**Kick-off: powered glove for hand rehabilitation**

Stroke patients at home need someone to open and close a stiff hand hundreds of times a day. A home-health brand wants a soft robotic glove for the right hand, driven from a table-top unit, that does this for them. It will buy 36,000 sets a year, reopen the price every year, and sell against many similar sets. This is a cheap to middle product, so cost matters greatly, but failures and returns would cost us the account.

**What it must do**
- Take each digit, alone or together with the others, from a flat hand to a fist and back. A full stroke takes 1 s at the fastest setting.
- Give at least 0.1 N m at each driven joint, both ways, over the whole range.
- Close on the buyer's 70 mm spiked ball, and help to hold a 0.3 kg bottle.
- Let a carer lay a clenched hand in, without pushing it through a closed sleeve.
- Let go of the hand when power fails, when the glove is unplugged, or when one hardware switch is turned off.

**Limits**
- Table unit within 240 x 170 x 95 mm, its line to the glove not counted.
- Whole set under 1.3 kg; glove and line under 260 g.
- The wrist can be 0.6 m from the unit.
- Running power 22 W at most, starts aside. Four hours of exercise on one charge, with pauses between strokes.
- Rooms up to 40 °C. The controls must wipe clean.

**What it connects to**
- A USB-C charger, 5 V 2 A; a full charge overnight.
- The buyer's sensing glove for the healthy hand, through a 3.5 mm three-pole jack.

Processes and suppliers are open. Please come back with a layout, the numbers behind it, and a plain list of what it does not meet.

## Design

## What the hand asks for
Lying in the hand, the bottle loads each of five digits with 0.3 x 9.81 / 5 = 0.6 N. On a finger about 90 mm long that is 0.05 N m at the knuckle, half of the 0.1 N m asked for a stiff hand. The wearer's bones can be the linkage. The glove then needs no bearings, only a push and a pull across each joint.

## Choosing the muscle

| Choice | Taken | Rejected, and why |
|---|---|---|
| Drive | Air | Cables: the closing cable must run through the palm, between hand and ball, and a self-locking gearmotor keeps the hand clenched without power |
| Place of the digits' valves | In the table unit, with five tubes to the glove | On the glove: one tube would do, but a weak hand carries 63 g more and the line needs wires |
| Actuator | One bellows per joint | One per finger: 80 mm of folds instead of 32.5 mm at most, so it bows away at about a sixth of the load |
| Pressure and suction | One pump, four switching valves | Two pumps: 135 g more, to save two valves of 14 g |

Thirteen bellows drive the hand: three on each of index, middle and ring, two on the little finger and two on the thumb. The little finger's end joint is not driven.

## Force at the joint
Neighbouring fingers are about 20 mm apart, so the crests are 17 mm across. The mean of that and the 9.5 mm inside the grooves is 13.25 mm, which gives 138 mm². At +100 kPa a bellows pushes with 13.8 N, and at -60 kPa it pulls with 8.3 N. The joint lies 19 mm below its axis, so from rest that is 0.26 N m closing and 0.16 N m opening.

The folds take part of this, an estimated 0.25 N/mm. I therefore blow each bellows to the angle at which its joint rests: 15°, 45° or 60°. Vented, the hand lies half closed, and the stiffness is shared between opening and closing. One straight part would save two moulds, but it would have to be held bent in its mounts. At 468,000 bellows a year, three moulds add little to each, but that is still to be priced.

Straightening a 60° joint shortens its 32.5 mm of folds by 19.9 mm, to 12.6 mm. Eight crests of 1.5 mm stack at 12 mm, so the joint just comes straight.

The material is LDPE, in a grade softened with vinyl acetate to about 30 MPa. Ordinary LDPE is too stiff for this range.

## Holding and sealing the bellows
Each neck lies in a two-part mount, 16 mm wide and 17 mm high. A bead of 8.6 mm behind a seat of 8 mm keeps it there. The seal is separate: the 7 mm neck bore is stretched over a 7.8 mm land on a rigid PVC fitting. Links join one bellows to the next, an inlet feeds the first and a plug shuts the last.

The bellows push the mounts apart, and a strip of 2 mm neoprene along the back of each digit, under its mounts, takes the tension. A toothed backing plate squeezes the cloth to 1.5 mm at every mount, and its pegs are heat staked.

The mount cap snaps on. Its hooks catch under bars 1.2 x 1.8 mm over a 6.5 mm window. If a bellows' whole 14 N lifted one cap, each bar would see 7 x 6.5 / 4 = 11 N mm, or 18 MPa, under half of the 40 MPa or so at which ABS yields. Strokes repeat the load, so fatigue of the bars is still to be checked.

The palm is a flap, sewn on the thumb's side only. The hand is laid in, then hook tape and a strap close it. Only the fingertips have pockets.

## Air circuit that lets go
The pump's outlet feeds a fill and an exhaust valve; its inlet draws through a suction and an intake valve. The tee on the outlet carries a relief valve that opens at 105 to 115 kPa: at 7.4 V the pump stalls at 100 kPa, but a full pack can drive it past that if the pulsing fails. A bank of five more valves serves the digits. All nine are normally open, so without power every digit vents. Shutting a digit's valve holds it in place.

One plug carries five 4 mm pins, each in an O-ring squeezed from 1.9 to 1.5 mm. Air pushes it out with 5 x 12.6 mm² x 0.1 MPa = 6 N, and a sprung hook holds it. Pulling it vents the glove, and a microswitch reports it. The ribbon hose has 3 mm bores and runs about 0.75 m from plug to wrist.

## Power and heat
The pump takes 12 W, nine coils take 8.1 W and the electronics 1.5 W: 21.6 W. Four 18650 cells give 7.4 V x 6 Ah = 44 Wh. The rocker switch cuts pump and valves from the battery.

The motor sits in a rubber sleeve with windows, over slots in the floor. A thermistor on its can stops it at 70 °C.

## Table unit
Two ABS shells meet 40 mm above the table. The top slopes 9° and carries two flush panels. Thirteen springs sense touch through them, so there are no gaps round keys to clean. A white mask keeps each lamp's light in its own well.

The rocker switch has gaps round it, so a rubber boot is glued over it. The boot's foot reaches 1.7 mm past the switch's rim. Switch and jack therefore stand 18 mm apart: at 16 mm only 0.9 mm would lie between the rim and the jack's nut.

## Pieces and how they are made

| Pieces | Material | Process and what it asks |
|---|---|---|
| Shells | ABS | Injection moulding; draft, slides for the side openings |
| Mounts, backing plates, clamp, socket, plug, hose cover, light mask | ABS | Injection moulding; thin even walls |
| Hook | POM | Injection moulding |
| Links, inlets, end plugs | Rigid PVC | Injection moulding |
| Bellows | LDPE | Blow moulding; round crests and grooves |
| Panels | PC, 1 mm | Die cutting; flat outline |
| Back, palm, strap, pockets | Neoprene cloth | Die cutting, sewing |
| Finger strips | Neoprene cloth | Laser cutting, for the narrow darts |
| Pump sleeve | Rubber | Moulding round a mandrel |
| Switch boot | Rubber | Compression moulding; thin even wall |
| Valve plate and clamps | Galvanised steel | Stamping; flat |
| Touch springs | Phosphor bronze | Coiling |
| Boards | FR4 | Etched, placed, reflowed |

Pump, valves, cells, switches, jack, tubing, hose (TPU), O-rings and screws are bought.

## Assembly and service
1. For each digit, stake the backing plates through its strip of cloth into the mount bases.
2. Join the digit's bellows into a chain and leak test it. Lay it in the bases, snap the caps on and sew on the fingertip's pocket.
3. Close the hose's cover, push the plug on the hose and screw the plug's shells shut. Sew back, palm, digits and strap together, and push each tube on its digit's inlet.
4. Fit switch and jack to the base, and glue the boot over the switch. Plumb pump, valves and socket on the bench; lower them into the base as one group and screw them down.
5. Fit boards and panels to the top. The leads have loops long enough for the top to lie upside down beside the base with every plug in, so repairs can be tested open.
6. Close with four screws from below.

## Check against the brief

| Target | Verdict |
|---|---|
| Unit 240 x 170 x 95 mm | Met: about 212 x 151 x 85 mm with plug and switch boot |
| Set 1.3 kg; glove and hose 260 g | Estimated at 1,150 g and 230 g; to be weighed |
| Wrist 0.6 m away | Met: about 0.75 m |
| Flat hand to fist, each digit alone | Five channels; range to be tested on hands |
| 0.1 N m both ways | Missed near straight: a 60° bellows leaves (8.3 - 0.25 x 19.9) x 19 mm = 0.06 N m, a 45° one about 0.09. Closing at a fist is estimated above 0.1. Both must be blown to 30° instead, which gives (8.3 - 0.25 x 9.9) x 19 mm = 0.11 N m; closing at a fist, 65° further on, then keeps (13.8 - 0.25 x 21.6) x 19 mm = 0.16, and the vented hand lies flatter, so strips, pockets and strap must be laid out anew for it. The model below still lacks the 30° bellows, and I will not release it before they are in. Above 0.3 N/mm opening would miss again, so the folds' stiffness must be measured on the first shots, from straight to fist |
| 1 s stroke | One digit: to be tested. All five: missed. They need about 180 cm³ of free air, and 10 l/min gives 167 cm³/s before back pressure, which may halve it. A pump twice as large would take 24 W alone and, with its flow halved too, still need 180 / 167 = 1.1 s, so I ask the buyer: may five digits together take 2 to 3 s, or may the unit draw more than 22 W? |
| Ball and 0.3 kg bottle | Needs 0.05 N m for a bottle lying in the hand; to be tested. Upright it hangs on friction, thumb against four fingers, and that grip must be worked out |
| Clenched hand laid in | Open palm; to be tried with carers |
| Hundreds of strokes a day | Not shown: 300 a day make 110,000 a year. The strain in the folds must be worked out, and whole digits cycled, before release |
| Lets go without power, plug or switch | Met: all valves normally open |
| 22 W | Met: 21.6 W at 7.4 V with all nine coils on. On a full pack, at 8.4 V, the pump is pulsed down to 7.4 V, and with the six coils that can be on while it works the unit takes about 21 W |
| Four hours | To be tested: the average must stay under 11 W, so the pump may run about half of the time |
| Overnight charge from USB-C | Met: 6 Ah at 1 A, a little over 6 h |
| 3.5 mm jack | Three-pole jack fitted; I ask the buyer for the sensing glove's pin-out and signals |
| Wipe-clean controls | Met: no gaps round the keys, only 0.3 mm round each glued panel, and a rubber boot over the rocker switch |
| 40 °C room | To be tested; the motor cut-out protects the pump, but stops the exercise. The heating of motor and cells must be worked out, and the floor slots enlarged if it is too much |
| Cost | Not costed; parts, moulds and sewing must be priced before release |

Weak spots that stay open:
- The 60° bellows may thin to little over 0.1 mm inside the bend at its neck. At 100 kPa that wall would carry 0.1 x 3.5 / 0.1 = 3.5 MPa, under which soft LDPE creeps, so the 30° bellows need a thicker one there. The first shots must be cut open.
- The necks seal by stretch alone, and LDPE relaxes. Every chain is leak tested, but only when new. Aged chains must be tested too; if they leak, each neck needs a clamping ring.
- If the pulsing fails, the relief valve may let the pressure rise to 115 kPa. The thinnest bellows must be burst tested beyond that.
- Against a blocked finger I expect a bellows to arch up at about 11 N, which caps the closing torque at 11 x 19 mm = 0.2 N m.
- The sounder has no opening of its own, so its loudness is untested.

design.py (build123d, millimetres) builds the pieces and their assembly, and ends with product, the parts list, where each made piece names the folder of its shop programs. Its other words: bodies: what moves as one, the first standing still; joins: how the copies of a body hold; joints: a tree, each at 0 in the pose drawn; stops: copies that meet at the end of a range; followers: pushed along until they touch; cables: drawn only; order: each copy with the way it comes from, and how far; show: about six seconds of the product at work; slings: cloth or cord fast to two bodies; limbs: a latch, tab or flap that bends as part of its piece; yearly: how many are made in a year; spec: the ratings, loads, sizes and flows of such a product; drives: what moves each axis; tools: tool points with their payload. Part 1 of 3:

FILE: design.py
"""Pneumatic hand rehabilitation trainer: a pump unit, a ribbon hose, and a right-hand glove closed on a spiked ball."""

import functools
import math

from build123d import *


ADD, CUT = Mode.ADD, Mode.SUBTRACT
UP = (Align.CENTER, Align.CENTER, Align.MIN)
DOWN = (Align.CENTER, Align.CENTER, Align.MAX)
SIDES = (-1, 1)
DRAFT = 0.7
PILOT, CLEAR, BOSS_D = 2.4, 3.2, 5.8  # for 2.9 tapping screws
SMALL_PILOT, SMALL_CLEAR, SMALL_BOSS_D = 1.75, 2.4, 4.4  # for 2.2 tapping screws

# ---------------------------------------------------------------- housing; the hose leaves toward +y
LENGTH, WIDTH, HEIGHT = 206, 146, 85
WALL = 2.5
SEAM_Z, SEAM_GAP = 40, 0.4
FOOT_D, FOOT_H = 12, 2
FLOOR_Z = FOOT_H + WALL
LIP_IN, LIP_H, LIP_PLAY = 1.4, 2, 0.15
SLOPE, BROW_Y = 9, -91  # the top falls toward the hose from its highest point
TOP = Pos(0, BROW_Y, HEIGHT) * Rot(-SLOPE, 0, 0)  # x across the top, y down its slope, z out of it
TOP_MID = 93
# elliptic sections: height, half width, half length
BOWL = [(FOOT_H, 49, 79), (5.5, 56, 87), (12, 63, 93.8), (21, 68.5, 99), (31, 72, 102.2), (SEAM_Z - SEAM_GAP, WIDTH / 2, LENGTH / 2)]
BOWL_ROOM = [(FLOOR_Z, 48.5, 78.5), (7.6, 54.8, 85.6), (13.5, 61, 91.8), (22, 66.2, 96.7), (31.5, 69.5, 99.7), (SEAM_Z + LIP_H + 1, 70.5, 100.5)]
# the upper shell's sections tilt as they rise: height, tilt, half width, half length
DOME = [(SEAM_Z, 0, WIDTH / 2, LENGTH / 2), (47, 2.2, 71.8, 102), (54, 4.5, 70, 100.6), (60, 6.7, 67.3, 98.4), (64.5, 8.4, 64.6, 96), (67.5, 9, 62.5, 94.3), (69.5, 9, 60.6, 92.8)]
DOME_ROOM = [(SEAM_Z - 1, 0, 70.5, 100.5), (47, 2.2, 69.4, 99.5), (54, 4.5, 67.2, 97.7), (60, 6.7, 64.3, 95.3), (64, 8.4, 61.7, 93)]
BEZEL = (59, 91.4)  # half width and length of the top face
DECK, DECK_ROOM = 3.5, (59.4, 91)  # the top's thickness; the room's half sizes under it
STEP, STEP_MID, STEP_SIZE, STEP_RUN = 3, 80, (60.5, 64), 2.7  # the crescent lies this much lower, behind an elliptic bank
PANEL_T, PANEL_PLAY = 1, 0.3
PANEL_RIM = [(0, 6), (15.3, 9.4), (31.7, 22), (44.5, 41), (52.2, 62), (55, 82), (52.7, 99), (45.6, 114), (32.3, 128.5), (17, 136.8), (0, 139.4)]
CRESCENT_OUT = [(56.5, 110), (52.8, 127), (43.5, 149), (30.7, 167), (16, 178), (0, 182)]
CRESCENT_IN = [(56.5, 110), (48.5, 122.5), (35, 136), (18, 145), (0, 148)]
TOWERS = [(s * x, y) for x, y in ((56, -27), (37, 71)) for s in SIDES]  # the screws that close the housing
TOWER_D, WELL_D, TOWER_ROOF = 9.6, 6.2, 2.5
FEET = [(s * x, y) for x, y in ((23, -61), (27, 56)) for s in SIDES]
VENTS, VENT_SIZE = [(14 + 4.5 * k, y) for k in range(5) for y in (-13, -42)], (2, 20)  # under the pump's head and its motor
USB_Z, USB_SIZE = 45, (9.6, 3.8, 0.9)  # a USB-C receptacle reaches into this opening; its ends are squarer than half rounds
SIDE_PAD = Pos(-68.8, 27, 28.5) * Rot(0, 0, -11) * Rot(0, -90, 0) * Rot(0, 0, 90)  # flat for switch and jack; z points out
PAD_SIZE, PAD_T = (38, 18), 2
SWITCH_AT, SWITCH_HOLE = 6, (19.5, 6.8)  # drawn at a slant through the wall, it leaves a slim rocker switch's 19.2 x 6.8 cut-out clear
ROCKER_Z, ROCKER_TILT = 1, 5
ROCKER_R, ROCKER_W, ROCKER_VALLEY, ROCKER_HORN = 8.3, 5, 3.2, (7, 5.4)  # about its pivot: its saddle is lowest in the middle, and rises to a horn at each end
BOOT_T, BOOT_FOOT, BOOT_H = 0.8, 1.6, 7.4  # the switch boot's wall, the foot that is glued down, and the room for the rocker
JACK_AT, JACK_HOLE, JACK_NECK = -12, (6.7, 6.2), 7

# ---------------------------------------------------------------- keys, lamps and boards; places on the top
MAIN_KEYS = [(-29, 46), (-12.5, 25), (0.5, 23), (13, 27), (27.5, 36.5), (-28, 103), (28, 103), (-35.5, 86), (35.5, 86), (0, 131)]
CRESCENT_KEYS = [(-29.5, 152), (29.5, 152), (0, 166.5)]
KEY_HOLE, SPRING_D, SPRING_WIRE = 9, 7, 0.45  # touch springs
WINDOWS = {"timer": (0, 98.5, 34, 14), "modes": (0, 118, 37.2, 5), "close": (-35.5, 68, 9, 14), "open": (35.5, 68, 9, 14), "charge": (-23, 30, 5, 13.2)}
MODE_PITCH, CHARGE_PITCH = 9.6, 3.6
LAMPS = {
    "modes": [(WINDOWS["modes"][0] + (1.5 - k) * MODE_PITCH, WINDOWS["modes"][1]) for k in range(4)],
    "charge": [(WINDOWS["charge"][0], WINDOWS["charge"][1] + (1.5 - k) * CHARGE_PITCH) for k in range(4)],
}
FINGER_KEYS, FINGER_WELL_D = MAIN_KEYS[:5], 8.4  # each has a lamp inside its spring
BOARD_T = 1.6
CONTROL_DEPTH, CONTROL_MID, CONTROL_SIZE, CONTROL_PILOT_L = 12, 96, (50, 80), 6
CONTROL_SCREWS = [(s * x, y) for x, y in ((10, 50), (40, 110), (14, 160)) for s in SIDES]
MASK_T, MASK_PEG_D, MASK_PEGS = 1.2, 2, [(s * 20, 68) for s in SIDES]
POWER_Z, POWER_REAR, POWER_SIZE, POWER_TAB = USB_Z + 1.7, -38, (66, 97.5), (11, -100.9)
POWER_SCREWS = [(s * x, y) for x, y in ((41, -56), (15, -81)) for s in SIDES]
SENSOR_AT, SENSOR_PORT_Z = (50, -44.5), 3.5
# the sockets along the power board's rear edge, no two alike: x, pins, pitch
VH_PITCH, VH_Z = 3.96, 4.5  # battery, switch and pump have JST VH plugs, 10 A a contact; the height of their wires over the board
VH_HOLE, VH_Y = 1.7, POWER_REAR - 18  # the legs of the rear two come through in front of the pack, not over it
SOCKETS = {"jack": (-51, 3, 1.25), "microswitch": (-42, 2, 1.25), "battery": (-30.5, 3, VH_PITCH), "switch": (-19.4, 2, VH_PITCH), "bank": (-4, 10, 1.25), "valves": (13, 8, 1.25)}
PUMP_SOCKET, LINK_Y, CONTROL_LINK_Y = (-29.5, -67), -68, 34  # mouths of the pump's socket, under the board, and of the ribbon's two
THIN_WIRE, PUMP_WIRE, PACK_WIRE = 0.9, 1.5, 1.8  # AWG 28, 22 and 20
# Each lead lies in a flat loop on one of five levels, so that the top can lie upside down to the left of the base with all plugs in
LOOP_Z = {"jack": 46.2, "bank": 48.1, "microswitch": 48.1, "valves": 49.2, "battery": 50.8, "switch": 50.8, "sensor": 54}
LOOP_X, LOOP_Y = -64, -23  # the loops turn at the left wall, and come back along the board's edge
VALVE_LOOP_Y, BANK_FOLD = 26, (50, 39.2, 45.4)  # the valves' wires first run back to this line; the bank's fold over its plate: y, and two heights
SENSOR_LOOP, SENSOR_LOOP_R, PUMP_FOLD = (-48, -12.5), 10, (-32, 7)

# ---------------------------------------------------------------- pump, valves and battery
AIR_Z, LEVEL = 27.5, 15  # the pressure line lies half a level above this height, the suction line half a level below
PUMP_X, PUMP_FACE_Y = 23, 6
HEAD_D, HEAD_L, MOTOR_D, MOTOR_L = 38, 34, 29, 44
SLEEVE_Y, SLEEVE_L, SLEEVE_T, SLEEVE_GRIP = -48, 32, 2.5, 0.8  # the sleeve is stretched over the can, and its grip holds the pump endwise
SLEEVE_WINDOW = (22, 14)  # above and below, the can lies bare
PROBE_W, PROBE_L, PROBE_T, PROBE_GRIP = 4, 9, 2.5, 0.3  # a thermistor's head, which the sleeve presses on the can
EAR_T, EAR_SQUEEZE, EAR_SCREWS = 4, 0.5, (22, 11)
EAR_TOP = AIR_Z + EAR_T / 2 - EAR_SQUEEZE  # the bosses pass through the rubber ears, and the screws seat on them
BARB_L, BARB_D, BARB_BORE = 6, 3.7, 2
TUBE_D, TUBE_BORE, TUBE_L, TUBE_GAP = 5, 3, 15, 0.5
TEE_HUB = 4
RELIEF_D, RELIEF_H = 6, 9  # the relief valve on the outlet's tee; the bank's wires pass over it
SPAN = TUBE_L + 2 * TUBE_GAP  # between two faces that a straight tube connects
TEE_Y = PUMP_FACE_Y + SPAN + TEE_HUB
VALVE_L, VALVE_W = 22, 13
LINE_VALVE_X = PUMP_X - TEE_HUB - SPAN
ROOM_VALVE, ELBOW_R = (51, 9), 10
# the middles of the two pairs of valves, and the screws of their clamps; the second clamp lies turned over
STACKS = [Pos(LINE_VALVE_X - VALVE_L / 2, TEE_Y), Pos(ROOM_VALVE[0], ROOM_VALVE[1] - VALVE_L / 2) * Rot(0, 0, 90)]
STACK_SCREWS, STACK_CLAMP_W, STACK_WALL_Z, STACK_PLAY = [(16, -8), (-16, 6)], 8, 33, 0.1
CUSHION, CUSHION_FITTED = (20, 10, 2), 1.4  # foam under each pair of valves and under the bank keeps them tight against their plates
INLET_X = -33.5
PIN_PITCH = 8.5
PINS = [(k - 2) * PIN_PITCH for k in range(5)]
SOCKET_Y = 84  # the plug's face stops here
SOCKET_FLOOR, SOCKET_FLANGE, SOCKET_BASE_T, SOCKET_EAR = 2, 2, 4.7, 3.1
SOCKET_BACK = SOCKET_Y - SOCKET_FLOOR - SOCKET_BASE_T
BANK_Y, BANK_H, MANIFOLD_T, MANIFOLD_X = SOCKET_BACK - SPAN, 13, 8, (-38, 28)
COIL_PITCH, COIL_L = 11, 18
BANK_BEDS = [(s * 2 * COIL_PITCH, BANK_Y - 12) for s in SIDES]
VALVE_TAGS, COIL_TAGS = [(-6, -VALVE_W / 2 - 2, s * 2) for s in SIDES], [(1.5 - COIL_L, s * 2, BANK_H / 2 + 2) for s in SIDES]  # the tips of their solder tags
PLATE_Z, PLATE_T, PLATE_SCREWS = AIR_Z + BANK_H / 2, 1.5, [(-42, 45), (35, 45)]
CELL_D, PACK_L, PACK_AT = 18.8, 70, (-26, -18, 26)
CLAMP_Y, CLAMP_W, CLAMP_T, CLAMP_Z, CLAMP_SCREW, CLAMP_FOOT = -10, 16, 2.4, 26, 25.5, 29
FOAM_SIZE = (30, 40, 4)  # the clamp presses the pack a third into it
RIB_T = 1.6
PACK_RIBS = (-48, CLAMP_Y, 6)  # ribs at both sides of the pack

# ---------------------------------------------------------------- plug and socket; they mate along y
PLUG_W, PLUG_H, PLUG_L, PLUG_WALL = 45, 12, 25, 1.8
NOSE_L, TONGUE_END, TONGUE_T = 10, 17.2, 4  # behind the plug's nose a flat tongue carries the barbs, in the open until the two shells go on
PLUG_SCREW, JAW_D, JAW_AT = (1.5 * PIN_PITCH, 13.5), 5.2, 19  # the jaws squeeze each tube's wall from 1.1 to 0.8 behind its barb
PLUG_RIB, PLUG_RIBS = 0.7, [PLUG_L - 1.5 - 3 * k for k in range(3)]
PIN_D, PIN_L = 4, 5.5
MOUTH_L, MOUTH_WALL, PLUG_PLAY, LEAD_IN = 9.5, 1.7, 0.2, 1
SOCKET_W, SOCKET_H = PLUG_W + 2 * (PLUG_PLAY + MOUTH_WALL), PLUG_H + 2 * (PLUG_PLAY + MOUTH_WALL)
PLUG_RAMP, PLUG_KEY = (5, 2.8), (2, 1.2)  # length and depth of the lead-in under hook and plunger; width and height of the key
SOCKET_SCREW_X, PIN_PLAY = 27.5, 0.3
RING_BORE, RING_CORD, GLAND_D, GLAND_L = 3.8, 1.9, 7, 2.5  # an O-ring JIS P4 in its standard gland round each pin, squeezed by 21%
HOOK_X, HOOK_W, HOOK_T, HOOK_Y, CATCH_Y, CATCH_DEPTH = 12, 14, 1.6, (63, 77), 7, 1.1
HOOK_LEAF_Z, HOOK_SCREWS = PLATE_Z + PLATE_T + 1, [(s * 3.5, 72) for s in SIDES]
SENSE_X, SENSE_Y, SENSE_HOLES, SENSE_T = -10, 2, 6.5, 5.8  # the microswitch that feels the plug
SENSE_UP, SENSE_PILOT = 5.7, 1.3  # its holes above the plug; it switches at 6.4 +-0.2, when the plug is 1.3 from home and its pins are sealed
PLUNGER_D, PLUNGER_L, PLUNGER_FREE, PLUNGER_END = 1.7, 3.5, 7.2, 5.1  # the ends of its stroke, from the holes
SOCKET = Pos(0, SOCKET_Y, AIR_Z)

# ---------------------------------------------------------------- glove; x toward the fingers, y toward the thumb, z out of the back
HAND = Pos(-269, -57.5, 44) * Rot(0, 0, -61) * Rot(0, -10, 0) * Rot(154, 0, 0)
CLOTH = 2
CUFF_X, BACK_END, SIDE_SEAM_Z, THUMB_HOLE_Y = -117, -30, -17, 22
# sections of the gloved hand: y and z, from the thumb's side over the back to the little finger's side, and round the palm
HAND_ROWS = {
    CUFF_X: [(20.5, -24), (18.5, -14), (10.5, -6.5), (0, -3), (-10, -2), (-21, -3.5), (-30, -8), (-36, -15), (-38.5, -24), (-33, -37), (-18, -44.5), (0, -44.5), (15, -37)],
    -96: [(20.5, -24), (19, -13), (12.5, -4.5), (0, -1), (-13, -0.5), (-27, -2), (-39, -8), (-47, -16), (-50, -26), (-42, -40), (-22, -47), (0, -47), (16, -38)],
    -74: [(21.5, -24), (21, -12), (15, -3.5), (1, -1), (-14, -0.5), (-30, -3), (-43, -8.5), (-53, -17), (-56, -27), (-47, -41), (-24, -47.5), (2, -48), (18, -39.5)],
    -52: [(26, -24), (25.5, -11), (18, -3), (3, -0.5), (-14, -1), (-30, -4.5), (-44, -10), (-53, -17), (-56, -26), (-47, -38), (-22, -44), (4, -46), (23, -39)],
    BACK_END: [(37, -22), (34, -7.5), (23, -0.5), (5, 1), (-13, -1.5), (-29, -6.5), (-43, -11), (-50.5, -16), (-51.5, -23.5), (-43, -31), (-20, -35), (6, -36), (27, -34)],
}
CUFF_TAPE = (-112, -62, 25)  # the wrap opens at the little finger's side, where hook tape underlaps it: its ends and its width
# each digit: its root mount's place; its spread, roll and pitch; how far each of its joints is bent
DIGITS = {
    "thumb": ((-48, 32.5, -28.5), (78, -46, 36), (45, 45)),
    "index": ((-18.5, 24, -1), (6, -9, 2), (15, 60, 45)),
    "middle": ((4, 4, -1.5), (-10, 3, 5), (15, 60, 45)),
    "ring": ((-5, -19, -3.5), (-24, 13, 6), (15, 60, 45)),
    "little": ((-12, -39, -9.5), (-33, 16, 9), (60, 45)),
}
# each joint's name, and how far it bends from straight
JOINTS = {
    "thumb": (("base", 70), ("end", 80)),
    **{digit: (("knuckle", 70), ("middle", 95), ("end", 80)) for digit in ("index", "middle", "ring")},
    "little": (("knuckle", 90), ("middle", 80)),
}
JOINT_DEPTH = 19  # on a hand each joint lies so far under its bellows, whose crests stack as the finger comes straight
ARCH = {15: 76, 45: 35, 60: 31}
FOLDS, FOLD_D, GROOVE_D, CREST_R, SKIN = 8, 17, 10.5, 0.75, 0.5
NECK_D, NECK_L, BEAD_D = 8, 7, 8.6
MOUNT_W, MOUNT_H, MOUNT_L, TIP_L, MOUNT_SEAM = 16, 17, 16, 10, 9
MOUNT_WALL, MOUNT_END, MOUNT_ROOF, MOUNT_FLOOR, MOUNT_EDGE = 1.1, 1.3, 1.4, 1.6, 0.7
SLOT_Y, SLOT_L, SLOT_W, CATCH_Z, CATCH = 4.7, 6.5, 1, 4.5, 0.5  # the cap's two slots lie over its snap hooks
LATCH_STEP = 0.2  # from each slot to the edge, the hook's back lies so much below the cap's top
BAR_W, BAR_H, CATCH_T, CATCH_PLAY = 1.2, 1.8, 1.2, 0.2  # the bars that they catch under, their own thickness, and their play
PEG_D, PEG_HOLE, PEG_X, BACKING_T, BACKING_W = 2.5, 2.7, 4.5, 1.2, 12
PINCHED, TOOTH_H, TOOTH_X = 1.5, 0.4, 2.2  # a backing plate squeezes the cloth to this thickness, and two teeth bite into it
STAKE_D, STAKE_H, STAKE_TAIL = 4, 1.5, 4  # a peg's head, and the length that it is heat staked from
STRIP_TIP, WRAP = 16, 70  # the cloth runs on past the tip mount, and its edges turn down by this angle round the digit's sides
FOLD_R, FOLD_AT = 4, 2.5
# a stall: the flat of its crown, the radius of its sides, its tip's two elliptic halves (length, half width), and the slant of its pocket's floor
FINGER_STALL = (10, 8, {-1: (24, 14.2), 1: (24, 14.2)}, 36)
THUMB_STALL = (14, 9, {-1: (28, 17.6), 1: (20, 20)}, 40)
# Each strip's foot widens to meet its neighbours and the glove's back edge to edge, so that they lie flush as one cloth: its corners about the root mount
FEET_OF_STRIPS = {
    "thumb": [(9, -16), (6, -20), (-10, -11), (-13.5, 7)],
    "index": [(16, -10.5), (-12.5, -10), (-10.3, 5)],
    "middle": [(16, -12.5), (8.5, -13.5), (-32, -14.5), (-35, 3), (-10, 9.5), (16, 12.5)],
    "ring": [(16, -12), (-21.5, -12.5), (-28.5, 3.5), (10.5, 13.5), (16, 12.5)],
    "little": [(9, -12.5), (-10, -18.5), (-24.5, 5.5), (9, 11)],
}
SKIRTS = {"thumb": [], "index": [(8, 12), (12, 0)]}  # on their outer side the cloth reaches further down: its depth at both ends of each run
POCKET_FLOOR, POCKET_BACK, POCKET_TIP = 4, -2, STRIP_TIP - 1.3  # the flat of its floor; where it begins under the last mount but one, and where it ends
STITCH_PITCH, STITCH_L, THREAD_D = 2.4, 3, 0.9
TACK_W, TACK_H = 2.5, 2.2  # a bar tack locks each end of the overlock
STRAP = Pos(-105, 23, -17) * Rot(-84, 0, 0)  # the middle of its tab on the wrist
# the strap's flat pattern: the radii of its two tabs, the place of the second, and points along its two edges
STRAP_ROUNDS, STRAP_END = (13.5, 15), Pos(151, 37) * Rot(0, 0, 72)
STRAP_EDGES = {-1: [(33, -13), (56, -17.5), (76, -15), (94, -10.5), (124, -9), (146, 5)], 1: [(35, 11), (69, 7.5), (99, 2), (118, 6), (130, 20)]}
# it rises over the thumb's root mount, and winds through the web onto the palm; each bend: where it begins, its slant, angle and radius
STRAP_BENDS = [((17, 0), 28, -48, 12), ((47.5, 0), -36, 49, 14), ((75, 0), 22, 135, 17.5), ((138, 12), 96, 25, 15)]
WEB_BEND, STRAP_SPAN = 2, 70  # which bend fills the web; a length that spans the strap at any of their slants
TAPE_T, TAB_SEAM_D, STRAP_TAPE_D = 1.2, 23, 25  # hook tape grips the glove's loop face
TAB_SEAM_L, STRAP_SEAM_AT = 10, 36  # a tab's seam closes straight across the strap; the strap is joined so far from its first tab
COVER = Pos(-79, -10, 0.5)
COVER_TAPE = (54, 25)  # doubled webbing: the cover's base is riveted to it, and both its ends are stitched to the glove's back
RIVETS, RIVET_D, RIVET_WALL, RIVET_GRIP = [(s * 12, 0) for s in SIDES], 4, 0.5, 2.6  # tubular rivets DIN 7340; the neoprene pads their flanges
RIVET_FLANGE, RIVET_HOLE = 6.5, 4.1
COVER_L, COVER_W, COVER_H, COVER_WALL, COVER_PITCH = 40, 56, 13, 1.6, 10
COVER_GRIP, COVER_ROOF, COVER_SCREWS = 0.5, 1.9, [(-6, s * 22) for s in SIDES]  # two screws from below clamp it on the ribbon
OUTLETS = (60, 35, 10, 0, -15)  # each tube leaves the cover turned toward its digit
HOSE_D, HOSE_BORE, HOSE_PITCH, HOSE_WEB = 5.5, 3, 5.7, 1.6
HOSE_BEND = 3 * HOSE_D  # the radius of a tube's tightest bend in the cover
HOSE_SPLIT_Y = 133
HOSE_WAY = [(1, 178, 13, 0), (3, 220, 3, 0), (4, 255, 0, 20), (-6, 283, 0, 50), (-34, 294, 0, 65), (-85, 286, 0, 45), (-155, 280, 0, 30), (-220, 285, 0, 45), (-275, 294, 0, 65), (-316, 285, 0, 65), (-338, 250, 0, 40), (-343, 200, 0, 10), (-341, 140, 0, 0), (-334, 85, 1.5, 5)]
THUMB_TUBE = [(-53.8, 17.4, 6.2), (-48.8, 25.9, -1.7)]  # it ducks under the strap, on a radius of 12
ELBOW_BACK, ELBOW_L, ELBOW_TURN = 11.5, 9, 85  # the thumb's inlet is an elbow behind its mount
BALL = HAND * Pos(5, -2, -51.5)
BALL_D, BALL_WALL, SPIKES, SPIKE_L, SPIKE_D, SPIKE_TIP = 50, 2, 150, 10, 5.6, 3.5


# ================================================================ features that many pieces share
def pad(x0, x1, y0, y1, z0, z1, taper=DRAFT, corner=0, mode=ADD, on=Location()):
    """A block that stands on z0 and narrows toward z1."""
    with BuildSketch(Plane(on * Pos((x0 + x1) / 2, (y0 + y1) / 2, z0))) as foot:
        if corner:
            RectangleRounded(abs(x1 - x0), abs(y1 - y0), corner)
        else:
            Rectangle(abs(x1 - x0), abs(y1 - y0))
    face = foot.sketch.face()
    extrude(face if z1 > z0 else -face, abs(z1 - z0), taper=taper, mode=mode)


def post(x, y, root, tip, d, taper=DRAFT, mode=ADD, on=Location()):
    """A round boss or hole, d across at its tip and wider toward its root."""
    with Locations(on * Pos(x, y, root) * Rot(0 if tip > root else 180, 0, 0)):
        if taper:
            Cone(d / 2 + abs(tip - root) * math.tan(math.radians(taper)), d / 2, abs(tip - root), align=UP, mode=mode)
        else:
            Cylinder(d / 2, abs(tip - root), align=UP, mode=mode)


def pilot(x, y, mouth, tip):
    """The cored hole of a screw boss."""
    post(x, y, mouth, tip, PILOT - 2 * abs(tip - mouth) * math.tan(math.radians(0.55)), taper=0.55)


def spot(place, x=0, y=0, z=0):
    return (place * Pos(x, y, z)).position


def way(place, x=0, y=0, z=0):
    return spot(place, x, y, z) - place.position


def mirrored(half):
    return [(-x, y) for x, y in half]


ALONG_X, ALONG_Y = Rot(0, 90, 0), Rot(-90, 0, 0)  # these lay a feature's z along x or y


@functools.cache
def barb(length=BARB_L, d=BARB_D):
    with BuildPart() as nipple:
        with BuildSketch(Plane.XZ):
            Polygon((0, 0), (d / 2 - 0.3, 0), (d / 2 - 0.3, length - 2.5), (d / 2, length - 2.5), (d / 2 - 0.4, length), (0, length), align=None)
        revolve(axis=Axis.Z)
    return nipple.part


def curve(points, start, end):
    """A smooth line through points, leaving along start and arriving along end."""
    return Edge.make_spline([Vector(p) for p in points], tangents=[Vector(start).normalized(), Vector(end).normalized()], scale=False)


def piped(path, d, bore=0):
    """A round tube along a path."""
    with BuildPart() as pipe:
        with BuildSketch(Plane(path @ 0, z_dir=path % 0)):
            Circle(d / 2)
            if bore:
                Circle(bore / 2, mode=CUT)
        sweep(path=path)
    return pipe.part


def egg(sections):
    """A smooth body through ellipses: place, half width, half length."""
    with BuildPart() as body:
        for place, a, b in sections:
            with BuildSketch(Plane(place)):
                Ellipse(b, a, rotation=90)
        loft()
    return body.part


# ================================================================ housing
def sleeve_screws():
    return [(PUMP_X + s * EAR_SCREWS[0], SLEEVE_Y + t * EAR_SCREWS[1]) for s in SIDES for t in SIDES]


def clamp_screws():
    return [(PACK_AT[0] + s * CLAMP_SCREW, CLAMP_Y) for s in SIDES]


def stack_screws(n):
    return [(x * (1, -1)[n], y) for x, y in STACK_SCREWS]


STACK_BOSSES = [tuple(spot(stack, *at))[:2] for n, stack in enumerate(STACKS) for at in stack_screws(n)]


@functools.cache
def lower_outside():
    a, b = WIDTH / 2 - LIP_IN, LENGTH / 2 - LIP_IN
    with BuildPart() as body:
        add(egg([(Pos(0, 0, z), a_, b_) for z, a_, b_ in BOWL]))
        add(egg([(Pos(0, 0, SEAM_Z - SEAM_GAP), a, b), (Pos(0, 0, SEAM_Z + LIP_H), a - 0.05, b - 0.05)]))  # lip
        pad(-PAD_SIZE[0] / 2, PAD_SIZE[0] / 2, -PAD_SIZE[1] / 2, PAD_SIZE[1] / 2, 0, -12, taper=-2, corner=2, on=SIDE_PAD)
        for x, y in TOWERS:
            post(x, y, 0, SEAM_Z - TOWER_ROOF, WELL_D, mode=CUT)
        for x, y in STACK_BOSSES:  # these stand higher than the lip
            post(x, y, SEAM_Z, AIR_Z + LEVEL, BOSS_D + 1, taper=0)
    return body.part


@functools.cache
def lower_room():
    pack_x, pack_y = PACK_AT[:2]
    stack_bed, bank_bed = AIR_Z - LEVEL - CUSHION_FITTED, AIR_Z - BANK_H / 2 - CUSHION_FITTED
    root, half = FLOOR_Z - 1, RIB_T / 2
    with BuildPart() as room:
        add(egg([(Pos(0, 0, z), a, b) for z, a, b in BOWL_ROOM]))
        inner = SIDE_PAD * Rot(-DRAFT, 0, 0)  # the wall is flat and thin behind the switch
        pad(1.8 - PAD_SIZE[0] / 2, PAD_SIZE[0] / 2 - 1.8, -14, 1 - PAD_T, 1.8 - PAD_SIZE[1] / 2, PAD_SIZE[1], taper=-DRAFT, on=SIDE_PAD * Rot(90, 0, 0))
        pad(-PAD_SIZE[0] / 2 - 8, PAD_SIZE[0] / 2 + 8, -PAD_SIZE[1] - 3, PAD_SIZE[1] / 2 + 8, 12, -PAD_T - 0.1, taper=0, mode=CUT, on=inner)
        for x, y in TOWERS:
            post(x, y, 0, SEAM_Z, TOWER_D, mode=CUT)
        for x, y in sleeve_screws():  # the rubber ears lie on these ribs
            for u, v in ((4.3, 0.7), (0.7, 4.3)):
                pad(x - u, x + u, y - v, y + v, AIR_Z - EAR_T / 2, FLOOR_Z - 1, taper=-0.55, mode=CUT)
        for x, y in PLATE_SCREWS:  # gussets take the push on the plug
            pad(x - RIB_T / 2, x + RIB_T / 2, y, BANK_Y - MANIFOLD_T / 2, FLOOR_Z - 1, bank_bed - 1, mode=CUT)
        for y in PACK_RIBS:  # the battery's side stops; the middle pair and their cross ribs brace the clamp's bosses
            pad(-WIDTH / 2, pack_x - CELL_D - 0.1, y - half, y + half, root, 22, mode=CUT)
            pad(pack_x + CELL_D + 0.1, pack_x + CELL_D + (11.5 if y == CLAMP_Y else 7), y - half, y + half, root, 19, mode=CUT)
        for x, y in clamp_screws():
            pad(x - half, x + half, y - 7, y + 7, root, 18, mode=CUT)
        for n, stack in enumerate(STACKS):  # a cradle for each pair of valves: side walls, a bed of ribs, and an end stop on each boss
            side, end = VALVE_W / 2 + STACK_PLAY, VALVE_L / 2 + STACK_PLAY
            for s, far in ((-1, 2), (1, 8.5)):
                pad(-8.5, far, s * side, s * (side + RIB_T + 0.2), root, STACK_WALL_Z, taper=0.55, mode=CUT, on=stack)
            for x in (-6.5, 0, 6.5):
                pad(x - half, x + half, -side - 1, side + 1, root, stack_bed, mode=CUT, on=stack)
            for x, y in stack_screws(n):
                pad(math.copysign(end, x), x, math.copysign(side - 2, y), math.copysign(side - 0.1, y), root, STACK_WALL_Z, taper=0.55, mode=CUT, on=stack)
        (x, y), (tower_x, tower_y) = STACK_BOSSES[2], TOWERS[1]  # a web ties this boss to the tower beside it
        pad((x + tower_x) / 2 - half, (x + tower_x) / 2 + half, tower_y, y, root, SEAM_Z - TOWER_ROOF, taper=0.55, mode=CUT)
        rear, across = BANK_Y - MANIFOLD_T - COIL_L, BANK_Y - MANIFOLD_T / 2
        for (x, _), side, s in zip(BANK_BEDS, MANIFOLD_X, SIDES):  # the valve bank's beds, and its stops at the front and the sides
            for u in (x - 3 * s, x + 3 * s):
                pad(u - half, u + half, rear + 2, BANK_Y + 3, root, bank_bed, mode=CUT)
            pad(u - half - 0.2, u + half + 0.2, BANK_Y, BANK_Y + 5, root, AIR_Z, taper=0.55, mode=CUT)
            pad(u, side + 7.5 * s, across - half, across + half, root, bank_bed - 0.5, mode=CUT)
            pad(side, side + 6 * s, across - half - 0.2, across + half + 0.2, root, AIR_Z - 3, taper=0.55, mode=CUT)
        pad(u - half - 0.2, u + half + 0.2, rear - 5, rear, root, AIR_Z, taper=0.55, mode=CUT)  # its rear stop; a clamp's boss is the other
        for places, top in ((sleeve_screws(), EAR_TOP), (clamp_screws(), CLAMP_Z), (PLATE_SCREWS, PLATE_Z), (STACK_BOSSES, AIR_Z + LEVEL)):
            for x, y in places:
                post(x, y, 0, top, BOSS_D, taper=0.55, mode=CUT)
                pilot(x, y, top + 1, max(top - 21, 12 if abs(x) > 44 else 7))
        for s in SIDES:  # the battery's end stops and their gussets
            y = pack_y + s * (PACK_L / 2 + 0.2 + RIB_T / 2)
            pad(pack_x - 14, pack_x + 4, y - RIB_T / 2, y + RIB_T / 2, FLOOR_Z - 1, 14, mode=CUT)
            for x in (pack_x - 11, pack_x + 1):
                pad(x - RIB_T / 2, x + RIB_T / 2, y, y + s * 8, FLOOR_Z - 1, 12, mode=CUT)
        for s in SIDES:  # the socket's bed, and the ribs that its ears stop on
            pad(s * 17, s * (17 + RIB_T), SOCKET_BACK, LENGTH / 2, FLOOR_Z - 1, AIR_Z - SOCKET_H / 2 - 0.1, mode=CUT)
            pad(s * (SOCKET_SCREW_X - 1), s * (SOCKET_SCREW_X + 1), SOCKET_Y + SOCKET_EAR, LENGTH / 2, 12, AIR_Z + 3, mode=CUT)
    return room.part


def lower_floor_holes():
    with BuildPart() as holes:
        for x, y in TOWERS:
            post(x, y, SEAM_Z - TOWER_ROOF - 1, SEAM_Z + 1, CLEAR, taper=0)
        for x, y in VENTS:
            pad(x - VENT_SIZE[0] / 2, x + VENT_SIZE[0] / 2, y - VENT_SIZE[1] / 2, y + VENT_SIZE[1] / 2, FOOT_H - 1, FLOOR_Z + 1, taper=2, corner=0.8)
    return holes.part


def side_opening(x, depth, width, height, corner, reach):
    """It starts at a depth under the side flat and widens along -x, the way that its slide is drawn."""
    with BuildPart() as opening:
        for run, grow in ((0, 0), (reach, 0.025 * reach)):
            with BuildSketch(Plane(Pos(depth - run, 0, 0) * SIDE_PAD * Pos(x, 0, 0))):
                RectangleRounded(width + grow, height + grow, corner + grow / 2)
        loft(ruled=True)
    return opening.part


def side_openings(reach=8):
    with BuildPart() as holes:
        add(side_opening(0, 0, PAD_SIZE[0] - 0.4, PAD_SIZE[1] - 0.4, 1.8, reach))
        add(side_opening(SWITCH_AT - 0.25, PAD_T + 1, *SWITCH_HOLE, 0.1, reach))
        add(side_opening(JACK_AT - 0.2, PAD_T + 1, *JACK_HOLE, 3.05, reach))
    return holes.part


def socket_opening(reach=22):
    with BuildPart() as hole:
        pad(-SOCKET_W / 2 - 0.1, SOCKET_W / 2 + 0.1, -SOCKET_H / 2 - 0.1, SOCKET_H / 2 + 0.1, -2, reach, taper=-DRAFT, corner=1.5, on=SOCKET * ALONG_Y)
    return hole.part


def make_lower_shell():
    with BuildPart() as shell:
        add(lower_outside())
        add(lower_room(), mode=CUT)
        add([lower_floor_holes(), side_openings(), socket_opening()], mode=CUT)
    return shell.part


def panel_outline(grow=0):
    half = [(x * (1 + grow / 55), 73 + (y - 73) * (1 + grow / 67)) for x, y in PANEL_RIM]
    with BuildSketch() as outline:
        with BuildLine():
            Spline(half + mirrored(half)[-2:0:-1], periodic=True)
        make_face()
    return outline.sketch


def crescent_outline(grow=0):
    outer = [(x * (1 + grow / 56), 93 + (y - 93) * (1 + grow / 89)) for x, y in CRESCENT_OUT]
    inner = [(x * (1 - grow / 62), 86 + (y - 86) * (1 - grow / 62)) for x, y in CRESCENT_IN]
    outer[0], inner[0] = (outer[0][0] + 0.4, outer[0][1] - grow), (inner[0][0] - 0.4, CRESCENT_IN[0][1] - grow)
    with BuildSketch() as outline:
        with BuildLine():
            for half in (outer, inner):
                Spline(half + mirrored(half)[-2::-1])
            for s in SIDES:
                Line((s * outer[0][0], outer[0][1]), (s * inner[0][0], inner[0][1]))
        make_face()
    return outline.sketch


def step_down(depth, shrink):
    """All that lies behind the bank and above the crescent's level."""
    a, b = (size - shrink for size in STEP_SIZE)
    on = TOP * Pos(0, STEP_MID, -depth)
    with BuildPart() as waste:
        pad(-WIDTH, WIDTH, -2, LENGTH, STEP, -STEP, taper=20, on=on)
        add(egg([(on * Pos(0, 0, k * STEP), a - k * STEP_RUN, b - k * STEP_RUN) for k in (-1.5, 1.5)]), mode=CUT)
    return waste.part


def tilted(rows):
    return [(Pos(0, 0.08 * tilt, z) * Rot(-tilt, 0, 0), a, b) for z, tilt, a, b in rows]


@functools.cache
def upper_outside():
    with BuildPart() as body:
        add(egg(tilted(DOME) + [(TOP * Pos(0, TOP_MID), *BEZEL)]))
        add(step_down(0, 0), mode=CUT)
        for outline, depth in ((panel_outline(PANEL_PLAY), 0), (crescent_outline(PANEL_PLAY), STEP)):
            extrude(TOP * Pos(0, 0, -depth - PANEL_T) * outline, PANEL_T + STEP + 1, dir=(0, 0, 1), mode=CUT)
    return body.part


@functools.cache
def upper_room():
    a, b = WIDTH / 2 - LIP_IN + LIP_PLAY, LENGTH / 2 - LIP_IN + LIP_PLAY
    with BuildPart() as room:
        add(egg(tilted(DOME_ROOM) + [(TOP * Pos(0, TOP_MID, -DECK), *DECK_ROOM)]))
        add(step_down(DECK, 4.5), mode=CUT)
        add(egg([(Pos(0, 0, SEAM_Z - 2), a + 0.1, b + 0.1), (Pos(0, 0, SEAM_Z + LIP_H + LIP_PLAY), a, b)]))  # rebate for the lip
        for end, over in ((-0.25, 0.3), (0.1, 1.5)):  # room for the board's tab, and for the legs of the charging socket
            pad(-POWER_TAB[0] / 2 - 0.5, POWER_TAB[0] / 2 + 0.5, POWER_TAB[1] + end, -90, SEAM_Z, POWER_Z + BOARD_T + over, corner=0.6)
        for places, foot in ((TOWERS, SEAM_Z), (POWER_SCREWS, POWER_Z + BOARD_T)):
            for x, y in places:
                post(x, y, HEIGHT, foot, BOSS_D, taper=0.55, mode=CUT)
                pilot(x, y, foot - 1, foot + (10 if y > 0 else 23))
        for x, y in CONTROL_SCREWS:  # upright bosses, their ends square to the board
            at = spot(TOP, x, y, -CONTROL_DEPTH + 2.5)
            with BuildPart(mode=CUT):
                post(at.X, at.Y, at.Z + 12, at.Z - 5, SMALL_BOSS_D)
                split(bisect_by=Plane(TOP * Pos(0, 0, -CONTROL_DEPTH)))
    return room.part


def light_cells():
    """One for each display, and one for each mode lamp and each bar of the gauge: x, y, width, height."""
    sizes = {"modes": (MODE_PITCH - MASK_T, WINDOWS["modes"][3]), "charge": (WINDOWS["charge"][2], CHARGE_PITCH - MASK_T)}
    return [window for name, window in WINDOWS.items() if name not in LAMPS] + [(*at, *sizes[name]) for name in LAMPS for at in LAMPS[name]]


def deck_openings():
    """Upright openings under the panels, for the touch springs and the lamps."""
    with BuildPart() as holes:
        for keys, depth in ((MAIN_KEYS, 0), (CRESCENT_KEYS, STEP)):
            for x, y in keys:
                at = spot(TOP, x, y, -depth - 2)
                post(at.X, at.Y, at.Z + 3, at.Z - 3.5, KEY_HOLE, taper=2)
        for x, y, w, h in light_cells():
            at = spot(TOP, x, y, -2)
            pad(at.X - w / 2, at.X + w / 2, at.Y - h / 2, at.Y + h / 2, at.Z + 4, at.Z - 4, taper=2, corner=1)
    return holes.part


def control_pilots():
    with BuildPart() as holes:
        for x, y in CONTROL_SCREWS:
            post(x, y, -CONTROL_DEPTH - 1, -CONTROL_DEPTH + CONTROL_PILOT_L, SMALL_PILOT, taper=0, on=TOP)
    return holes.part


def usb_opening(reach=8):
    with BuildPart() as hole:
        with BuildSketch(Plane.XZ.offset(-POWER_TAB[1] - 1)):
            with Locations((0, USB_Z)):
                RectangleRounded(*USB_SIZE)
        extrude(amount=reach)
    return hole.part


def make_upper_shell():
    with BuildPart() as shell:
        add(upper_outside())
        add(upper_room(), mode=CUT)
        add([deck_openings(), control_pilots(), usb_opening()], mode=CUT)
    return shell.part


def make_main_panel():
    with BuildPart() as panel:
        extrude(panel_outline(), PANEL_T, dir=(0, 0, 1))
    return panel.part


def make_crescent_panel():
    with BuildPart() as panel:
        extrude(crescent_outline(), PANEL_T, dir=(0, 0, 1))
    return panel.part


def make_foot():
    with BuildPart() as foot:
        Cylinder(FOOT_D / 2, FOOT_H, align=DOWN)
        fillet(foot.edges().group_by(Axis.Z)[0], 1)
    return foot.part


def tapping_screw(d, length, head_d, head_h, flange_d=0):
    with BuildPart() as screw:
        with BuildSketch(Plane.XZ):
            Polygon((0, -length), (0.1 * d, -length), (d / 2, 0.8 * d - length), (d / 2, 0), (head_d / 2, 0), (head_d / 2, 0.55 * head_h), (0.33 * head_d, head_h), (0, head_h), align=None)
        revolve(axis=Axis.Z)
        if flange_d:
            Cylinder(flange_d / 2, 0.7, align=UP)
        with BuildSketch(Plane.XY.offset(head_h)):  # cross recess
            Rectangle(0.55 * head_d, 0.2 * d)
            Rectangle(0.2 * d, 0.55 * head_d)
        extrude(amount=-0.5 * head_h, mode=CUT)
    return screw.part


def make_screw():
    return tapping_screw(2.9, 9.5, 5.5, 2.4)


def make_small_screw():
    return tapping_screw(2.2, 6.5, 4.2, 1.8)


def make_plug_screw():
    return tapping_screw(2.2, 8, 4.2, 1.8)


def make_switch_screw():
    return tapping_screw(1.7, 10, 3.2, 1.4)


def make_washer_screw():
    return tapping_screw(2.9, 10, 5.5, 2.4, 8)


# ================================================================ electrics
def make_control_board():
    with BuildPart() as board:
        with BuildSketch():
            with Locations((0, CONTROL_MID)):
                Ellipse(CONTROL_SIZE[1], CONTROL_SIZE[0], rotation=90)
            x, y, w, h = WINDOWS["charge"]
            with Locations((x, y)):
                RectangleRounded(w + 4, h + 4, 3)
            with Locations(CONTROL_SCREWS):
                Circle(SMALL_CLEAR / 2, mode=CUT)
            with Locations(MASK_PEGS):
                Circle(MASK_PEG_D / 2, mode=CUT)
        extrude(amount=BOARD_T)
    return board.part


def make_power_board():
    with BuildPart() as board:
        with BuildSketch():
            Ellipse(POWER_SIZE[1], POWER_SIZE[0], rotation=90)
            with Locations((0, POWER_REAR)):
                Rectangle(WIDTH, LENGTH, align=(Align.CENTER, Align.MIN), mode=CUT)
            with Locations((0, POWER_TAB[1])):
                Rectangle(POWER_TAB[0], 10, align=(Align.CENTER, Align.MIN))
            with Locations(POWER_SCREWS):
                Circle(CLEAR / 2, mode=CUT)
            with Locations((SOCKETS["battery"][0], VH_Y)), GridLocations(VH_PITCH, 0, 3, 1):
                Circle(VH_HOLE / 2, mode=CUT)
        extrude(amount=BOARD_T)
    return board.part


def mask_wells(grow=0):
    with BuildPart() as wells:
        for x, y, w, h in light_cells():
            pad(x - w / 2, x + w / 2, y - h / 2, y + h / 2, 0, DECK - CONTROL_DEPTH - grow, corner=0.5)
        for x, y in FINGER_KEYS:
            with Locations((x, y, 0)):
                Cone(FINGER_WELL_D / 2 - (CONTROL_DEPTH - DECK + grow) * math.tan(math.radians(DRAFT)), FINGER_WELL_D / 2, CONTROL_DEPTH - DECK + grow, align=DOWN)
    return wells.part


def make_light_mask():
    """White wells that carry each lamp's light up to its own frosted spot of the panel; z = 0 lies against the deck."""
    deep = DECK - CONTROL_DEPTH
    (bar_x, bar_y), (charge_x, charge_y), top_y = WINDOWS["open"][:2], WINDOWS["charge"][:2], WINDOWS["modes"][1]
    with BuildPart() as mask:
        for x0, x1, y0, y1 in ((-bar_x, bar_x, bar_y - 4, bar_y + 4), (-4, 4, bar_y, top_y), (charge_x - 1, charge_x + 3, charge_y, bar_y)):
            pad(x0, x1, y0, y1, 0, -MASK_T, taper=0)
        for x, y, w, h in WINDOWS.values():
            pad(x - w / 2 - MASK_T, x + w / 2 + MASK_T, y - h / 2 - MASK_T, y + h / 2 + MASK_T, 0, deep, corner=1.5)
        thumb, *fingers = map(Vector, FINGER_KEYS)
        row = [Vector(charge_x, charge_y - 3), *fingers, Vector(fingers[-1].X, bar_y)]
        for a, b in [*zip(row, row[1:]), (thumb, Vector(charge_x + 1, thumb.Y))]:
            pad(0, (b - a).length, -2, 2, 0, -MASK_T, taper=0, on=Plane(a, x_dir=b - a, z_dir=(0, 0, 1)).location)
        for x, y in FINGER_KEYS:
            post(x, y, 0, deep, FINGER_WELL_D + 2 * MASK_T - 0.2)
        for x, y in MASK_PEGS:
            post(x, y, 0, deep, 3)
            post(x, y, deep, deep - BOARD_T, MASK_PEG_D + 0.06, taper=0)
        add(mask_wells(1), mode=CUT)
    return mask.part


def touch_spring(length):
    with BuildPart() as spring:
        Cylinder(SPRING_D / 2, length, align=UP)
        Cylinder(SPRING_D / 2 - SPRING_WIRE, length, align=UP, mode=CUT)
    return spring.part


def make_touch_spring():
    return touch_spring(CONTROL_DEPTH - PANEL_T)


def make_short_touch_spring():
    return touch_spring(CONTROL_DEPTH - PANEL_T - STEP)


def make_pressure_sensor():
    with BuildPart() as sensor:
        Box(8, 11, 6, align=UP)
        with Locations(Pos(0, 5.5, SENSOR_PORT_Z) * ALONG_Y):
            add(barb(5, 2.6))
            Cylinder(0.5, 12, mode=CUT)
    return sensor.part


def make_battery():
    """Four 18650 cells in shrink sleeve, along y."""
    with BuildPart() as pack:
        with BuildSketch(Plane.XZ):
            with GridLocations(CELL_D, CELL_D, 2, 2):
                Circle(CELL_D / 2)
            Rectangle(2 * CELL_D - 2.5, CELL_D)
            Rectangle(CELL_D, 2 * CELL_D - 2.5)
        extrude(amount=PACK_L / 2, both=True)
    return pack.part


def make_battery_pad():
    with BuildPart() as foam:
        Box(*FOAM_SIZE, align=UP)
    return foam.part


def make_battery_clamp():
    """A saddle over the pack; z = 0 lies on its two bosses."""
    inner, high, foot = CELL_D + 0.1, PACK_AT[2] + CELL_D - CLAMP_Z, CLAMP_FOOT
    with BuildPart() as clamp:
        pad(-inner - CLAMP_T - 0.3, inner + CLAMP_T + 0.3, -CLAMP_W / 2, CLAMP_W / 2, 0, high + CLAMP_T)
        fillet(clamp.edges().filter_by(Axis.Y).group_by(Axis.Z)[-1], 5 + CLAMP_T)
        pad(-foot, foot, -CLAMP_W / 2 + 1, CLAMP_W / 2 - 1, 0, CLAMP_T + 0.4, corner=2)
        add(clamp_room(), mode=CUT)
        with Locations([(s * CLAMP_SCREW, 0) for s in SIDES]):
            Hole(CLEAR / 2)
    return clamp.part

def clamp_room():
    with BuildPart() as room:
        pad(-CELL_D - 0.35, CELL_D + 0.35, -CLAMP_W, CLAMP_W, -1, PACK_AT[2] + CELL_D - CLAMP_Z)
        fillet(room.edges().filter_by(Axis.Y).group_by(Axis.Z)[-1], 5)
    return room.part


def make_power_switch():
    """Housing of a slim rocker switch 21 x 9.5 for a 19.2 x 6.8 cut-out."""
    x, y = ROCKER_R + 0.15, ROCKER_W / 2 + 0.15
    with BuildPart() as switch:
        pad(-10.5, 10.5, -4.75, 4.75, 0, 2, taper=8, corner=1)
        Box(18.9, 6.5, 12.5, align=DOWN)
        with BuildSketch(Plane.XZ):
            for s in SIDES:  # snap wedges
                Polygon(*[(s * 9.4, -PAD_T - 0.2), (s * 9.4, -8), (s * 10.2, -PAD_T - 0.25)][::s], align=None)
        extrude(amount=1.8, both=True)
        pad(-x, x, -y, y, -4.6, 3, taper=0, mode=CUT)
        post(0, -ROCKER_Z, -y - 0.4, y + 0.4, 1.3, taper=0, mode=CUT, on=ALONG_Y)
        with Locations([(x, 0, -12.5) for x in (0, 7)]):
            Box(0.8, 4.8, 7.5, align=DOWN)
    return switch.part


def make_power_rocker():
    """It tips about y."""
    x, z = ROCKER_HORN
    with BuildPart() as rocker:
        with BuildSketch(Plane.XZ) as side:
            with BuildLine():
                ThreePointArc((-x, z), (0, ROCKER_VALLEY), (x, z))
                for s in SIDES:
                    ThreePointArc((s * x, z), (s * ROCKER_R, 0), (s * (ROCKER_R - 0.2), -2))
                Line((0.2 - ROCKER_R, -2), (ROCKER_R - 0.2, -2))
            make_face()
            fillet(side.vertices().group_by(Axis.Y)[-1], 0.8)
        extrude(amount=ROCKER_W / 2, both=True)
        post(0, 0, -ROCKER_W / 2 - 0.5, ROCKER_W / 2 + 0.5, 1.2, taper=0, on=ALONG_Y)
    return rocker.part


def make_switch_boot():
    """A soft cap over the rocker; its foot is glued to the side flat, round the switch's rim."""
    x, y = 10.6, 4.85
    with BuildPart() as boot:
        pad(-x - BOOT_FOOT, x + BOOT_FOOT, -y - BOOT_FOOT, y + BOOT_FOOT, 0, BOOT_T, corner=2)
        pad(-x - BOOT_T, x + BOOT_T, -y - BOOT_T, y + BOOT_T, 0, BOOT_H + BOOT_T, taper=3, corner=1.8)
        pad(-x, x, -y, y, 0, BOOT_H, taper=3, corner=1, mode=CUT)
    return boot.part


def make_mirror_jack():
    """3.5 mm socket with an M6 x 0.5 neck; z = 0 seats inside the wall."""
    with BuildPart() as jack:
        with Locations((0, -0.75, 0)):
            Box(9, 10.5, 10, align=DOWN)
        chamfer(jack.edges().filter_by(Axis.Z), 0.5)
        Cylinder(3, JACK_NECK, align=UP)
        fillet(jack.edges().group_by(Axis.Z)[-1], 1)
        with Locations((0, 0, JACK_NECK)):
            Cylinder(1.8, 14, align=DOWN, mode=CUT)
        with Locations([(x, y, -10) for x, y in ((-2.8, 3.6), (2.8, 3.6), (0, -5.4))]):
            Box(1.2, 0.3, 3.5, align=DOWN)
    return jack.part


def make_jack_nut():
    with BuildPart() as nut:
        with BuildSketch():
            RegularPolygon(4, 6, major_radius=False)
            Circle(3, mode=CUT)
        extrude(amount=1.8)
    return nut.part


def make_microswitch():
    """12.8 x 6.5 x 5.8, its holes along y, its plunger underneath."""
    with BuildPart() as switch:
        pad(-6.4, 6.4, 0, SENSE_T, -5, 1.5, taper=0)
        post(0, SENSE_T / 2, -5, PLUNGER_L - PLUNGER_END, PLUNGER_D + 0.1, taper=0, mode=CUT)  # the plunger's guide
        with Locations([(u, SENSE_T / 2, 1.5) for u in (-5.08, 0, 5.08)]):
            Box(0.5, 1.2, 3.5, align=UP)
        for s in SIDES:
            post(s * SENSE_HOLES / 2, 0, 0, SENSE_T, 2, taper=0, mode=CUT, on=ALONG_Y)
    return switch.part


def make_microswitch_plunger():
    with BuildPart() as plunger:
        Cylinder(PLUNGER_D / 2, PLUNGER_L, align=UP)
        fillet(plunger.edges().group_by(Axis.Z)[0], 0.7)
    return plunger.part


# ================================================================ air
def make_pump_head():
    """Two-chamber diaphragm head; outlet above, inlet below; y = 0 is its port face."""
    with BuildPart() as head:
        with BuildSketch(Plane.XY):
            r, neck = HEAD_D / 2, MOTOR_D / 2 + 1
            Polygon((0, 0), (0, -HEAD_L), (neck, -HEAD_L), (r, -HEAD_L + 8), (r, -11), (r - 0.6, -11), (r - 0.6, -10), (r, -10), (r, -1), (r - 1, 0), align=None)
        revolve(axis=Axis.Y)
        with Locations([Pos(s * 13, 0, 0) * ALONG_Y for s in SIDES]):
            Cylinder(2, 1.4, align=UP)  # the head's screws
        with Locations([Pos(0, 0, s * LEVEL / 2) * ALONG_Y for s in SIDES]):
            add(barb())
            Cylinder(BARB_BORE / 2, 2 * BARB_L, mode=CUT)
    return head.part


def make_pump_motor():
    with BuildPart() as motor:
        post(0, 0, -HEAD_L, -HEAD_L - MOTOR_L, MOTOR_D, taper=0, on=ALONG_Y)
        fillet(motor.edges().group_by(Axis.Y)[0], 1.5)
        post(0, 0, -HEAD_L, -HEAD_L - MOTOR_L - 2.5, 10, taper=0, on=ALONG_Y)
        with Locations([(s * 10, -HEAD_L - MOTOR_L - 2, 0) for s in SIDES]):
            Box(0.5, 4, 2.8)  # solder tags
    return motor.part


def make_pump_sleeve():
    with BuildPart() as sleeve:
        Cylinder(MOTOR_D / 2 + SLEEVE_T, SLEEVE_L, rotation=(90, 0, 0))
        with BuildSketch():
            RectangleRounded(2 * EAR_SCREWS[0] + 10, SLEEVE_L - 0.4, 4.5)
            with GridLocations(2 * EAR_SCREWS[0], 2 * EAR_SCREWS[1], 2, 2):
                Circle(BOSS_D / 2 + 0.05, mode=CUT)
        extrude(amount=EAR_T / 2, both=True)
        pad(-PROBE_W / 2 - SLEEVE_T, PROBE_W / 2 + SLEEVE_T, -SLEEVE_L / 2, -SLEEVE_WINDOW[1] / 2, 0, -MOTOR_D / 2 - PROBE_T - SLEEVE_T, taper=0)
        pad(-SLEEVE_WINDOW[0] / 2, SLEEVE_WINDOW[0] / 2, -SLEEVE_WINDOW[1] / 2, SLEEVE_WINDOW[1] / 2, -MOTOR_D, MOTOR_D, taper=0, corner=2, mode=CUT)
        add(sleeve_bore(), mode=CUT)
    return sleeve.part


def sleeve_bore(reach=SLEEVE_L):
    """It grips the motor's can, and has a groove for the thermistor."""
    with BuildPart() as bore:
        Cylinder(MOTOR_D / 2 - SLEEVE_GRIP, 2 * reach, rotation=(90, 0, 0))
        pad(-PROBE_W / 2, PROBE_W / 2, -reach, -SLEEVE_WINDOW[1] / 2, 0, SLEEVE_GRIP + PROBE_GRIP - MOTOR_D / 2 - PROBE_T, taper=0)
    return bore.part


def make_motor_thermistor():
    """Its sensing face lies on z = 0, and its leads leave at y = 0."""
    with BuildPart() as head:
        pad(-PROBE_W / 2, PROBE_W / 2, 0, PROBE_L, 0, -PROBE_T, taper=0)
        chamfer(head.edges().group_by(Axis.Y)[-1].sort_by(Axis.Z)[:3], 0.8)
    return head.part


def coil_frame(length, width, height):
    """A solenoid's coil in its folded steel yoke, from x = 0 toward -x."""
    with BuildPart() as solenoid:
        pad(-length, 0, -width / 2, width / 2, -height / 2, height / 2, taper=0)
        pad(1 - length, -1, -width, width, 1 - height / 2, height / 2 - 1, taper=0, mode=CUT)
        post(0, 0, -length, 0, min(width, height - 2) - 0.6, taper=0, on=ALONG_X)
    return solenoid.part


def make_valve():
    """Two-way solenoid valve along x, drawn open."""
    with BuildPart() as valve:
        pad(-4, 0, -VALVE_W / 2, VALVE_W / 2, -LEVEL / 2, LEVEL / 2, taper=0)
        with Locations((-4, 0, 0)):
            add(coil_frame(VALVE_L - 4, VALVE_W, LEVEL))
        with Locations(VALVE_TAGS):
            Box(0.8, 5, 0.8, align=(Align.CENTER, Align.MIN, Align.CENTER))
        with Locations(ALONG_X, Pos(-VALVE_L, 0, 0) * Rot(0, -90, 0)):
            add(barb())
        post(0, 0, -VALVE_L - BARB_L, BARB_L, BARB_BORE, taper=0, mode=CUT, on=ALONG_X)
    return valve.part


def make_bank_manifold():
    """Inlet toward -y, five outlets toward +y, the sensor's port toward +x; drawn with all valves open."""
    left, right = MANIFOLD_X
    ports = [Pos(x, 0, 0) * ALONG_Y for x in PINS] + [Pos(INLET_X, -MANIFOLD_T, 0) * Rot(90, 0, 0)]
    with BuildPart() as manifold:
        pad(left, right, -MANIFOLD_T, 0, -BANK_H / 2, BANK_H / 2, taper=0, corner=1)
        with Locations(ports):
            add(barb())
            with Locations((0, 0, -MANIFOLD_T / 2)):
                Cylinder(BARB_BORE / 2, MANIFOLD_T + BARB_L, align=UP, mode=CUT)
        with Locations(Pos(right, -MANIFOLD_T / 2, 0) * ALONG_X):
            add(barb(5, 2.6))
            Cylinder(0.6, 12, mode=CUT)
        post(0, -MANIFOLD_T / 2, INLET_X - 2, right - 2, 3.4, taper=0, mode=CUT, on=ALONG_X)
    return manifold.part


def make_bank_coil():
    with BuildPart() as coil:
        add(coil_frame(COIL_L, COIL_PITCH - 0.6, BANK_H))
        with Locations(COIL_TAGS):
            Box(0.8, 0.8, 2.5, align=DOWN)
    return coil.part


def make_valve_cushion():
    with BuildPart() as foam:
        Box(*CUSHION, align=UP)
    return foam.part


def stack_clamp_outline():
    """Corners and their radii: a bar from one screw to the other."""
    a, b = map(Vector, STACK_SCREWS)
    r, along = STACK_CLAMP_W / 2, (b - a).normalized()
    across = Vector(0, 0, 1).cross(along)
    return [(*tuple(end + along * (u * r) + across * (v * r))[:2], r - 0.5) for end, u, v in ((a, -1, -1), (b, 1, -1), (b, 1, 1), (a, -1, 1))]


def make_valve_clamp():
    with BuildPart() as clamp:
        extrude(rounded_polygon(stack_clamp_outline()), PLATE_T, dir=(0, 0, 1))
        with Locations(STACK_SCREWS):
            Hole(CLEAR / 2)
    return clamp.part


def make_tee():
    with BuildPart() as tee:
        Cylinder(2.6, 2 * TEE_HUB, rotation=(0, 90, 0))
        post(0, 0, 0, -TEE_HUB, 4.8, taper=0, on=ALONG_Y)
        with Locations(*[Pos(s * TEE_HUB, 0, 0) * Rot(0, s * 90, 0) for s in SIDES], Pos(0, -TEE_HUB, 0) * Rot(90, 0, 0)):
            add(barb())
        Cylinder(BARB_BORE / 2 + 0.1, 2 * (TEE_HUB + BARB_L), rotation=(0, 90, 0), mode=CUT)
        post(0, 0, 0, -TEE_HUB - BARB_L, BARB_BORE, taper=0, mode=CUT, on=ALONG_Y)
    return tee.part


def make_relief_tee():
    """A tee with a spring-loaded relief valve on top, drawn shut."""
    with BuildPart() as tee:
        add(make_tee())
        post(0, 0, 1.5, RELIEF_H, RELIEF_D, taper=0)
        post(0, 0, 0, 4, 1.5, taper=0, mode=CUT)  # up to the valve's seat
        post(0, 0, -RELIEF_D, RELIEF_D, 1.5, taper=0, mode=CUT, on=Pos(0, 0, 6.5) * ALONG_X)  # it blows off here
    return tee.part
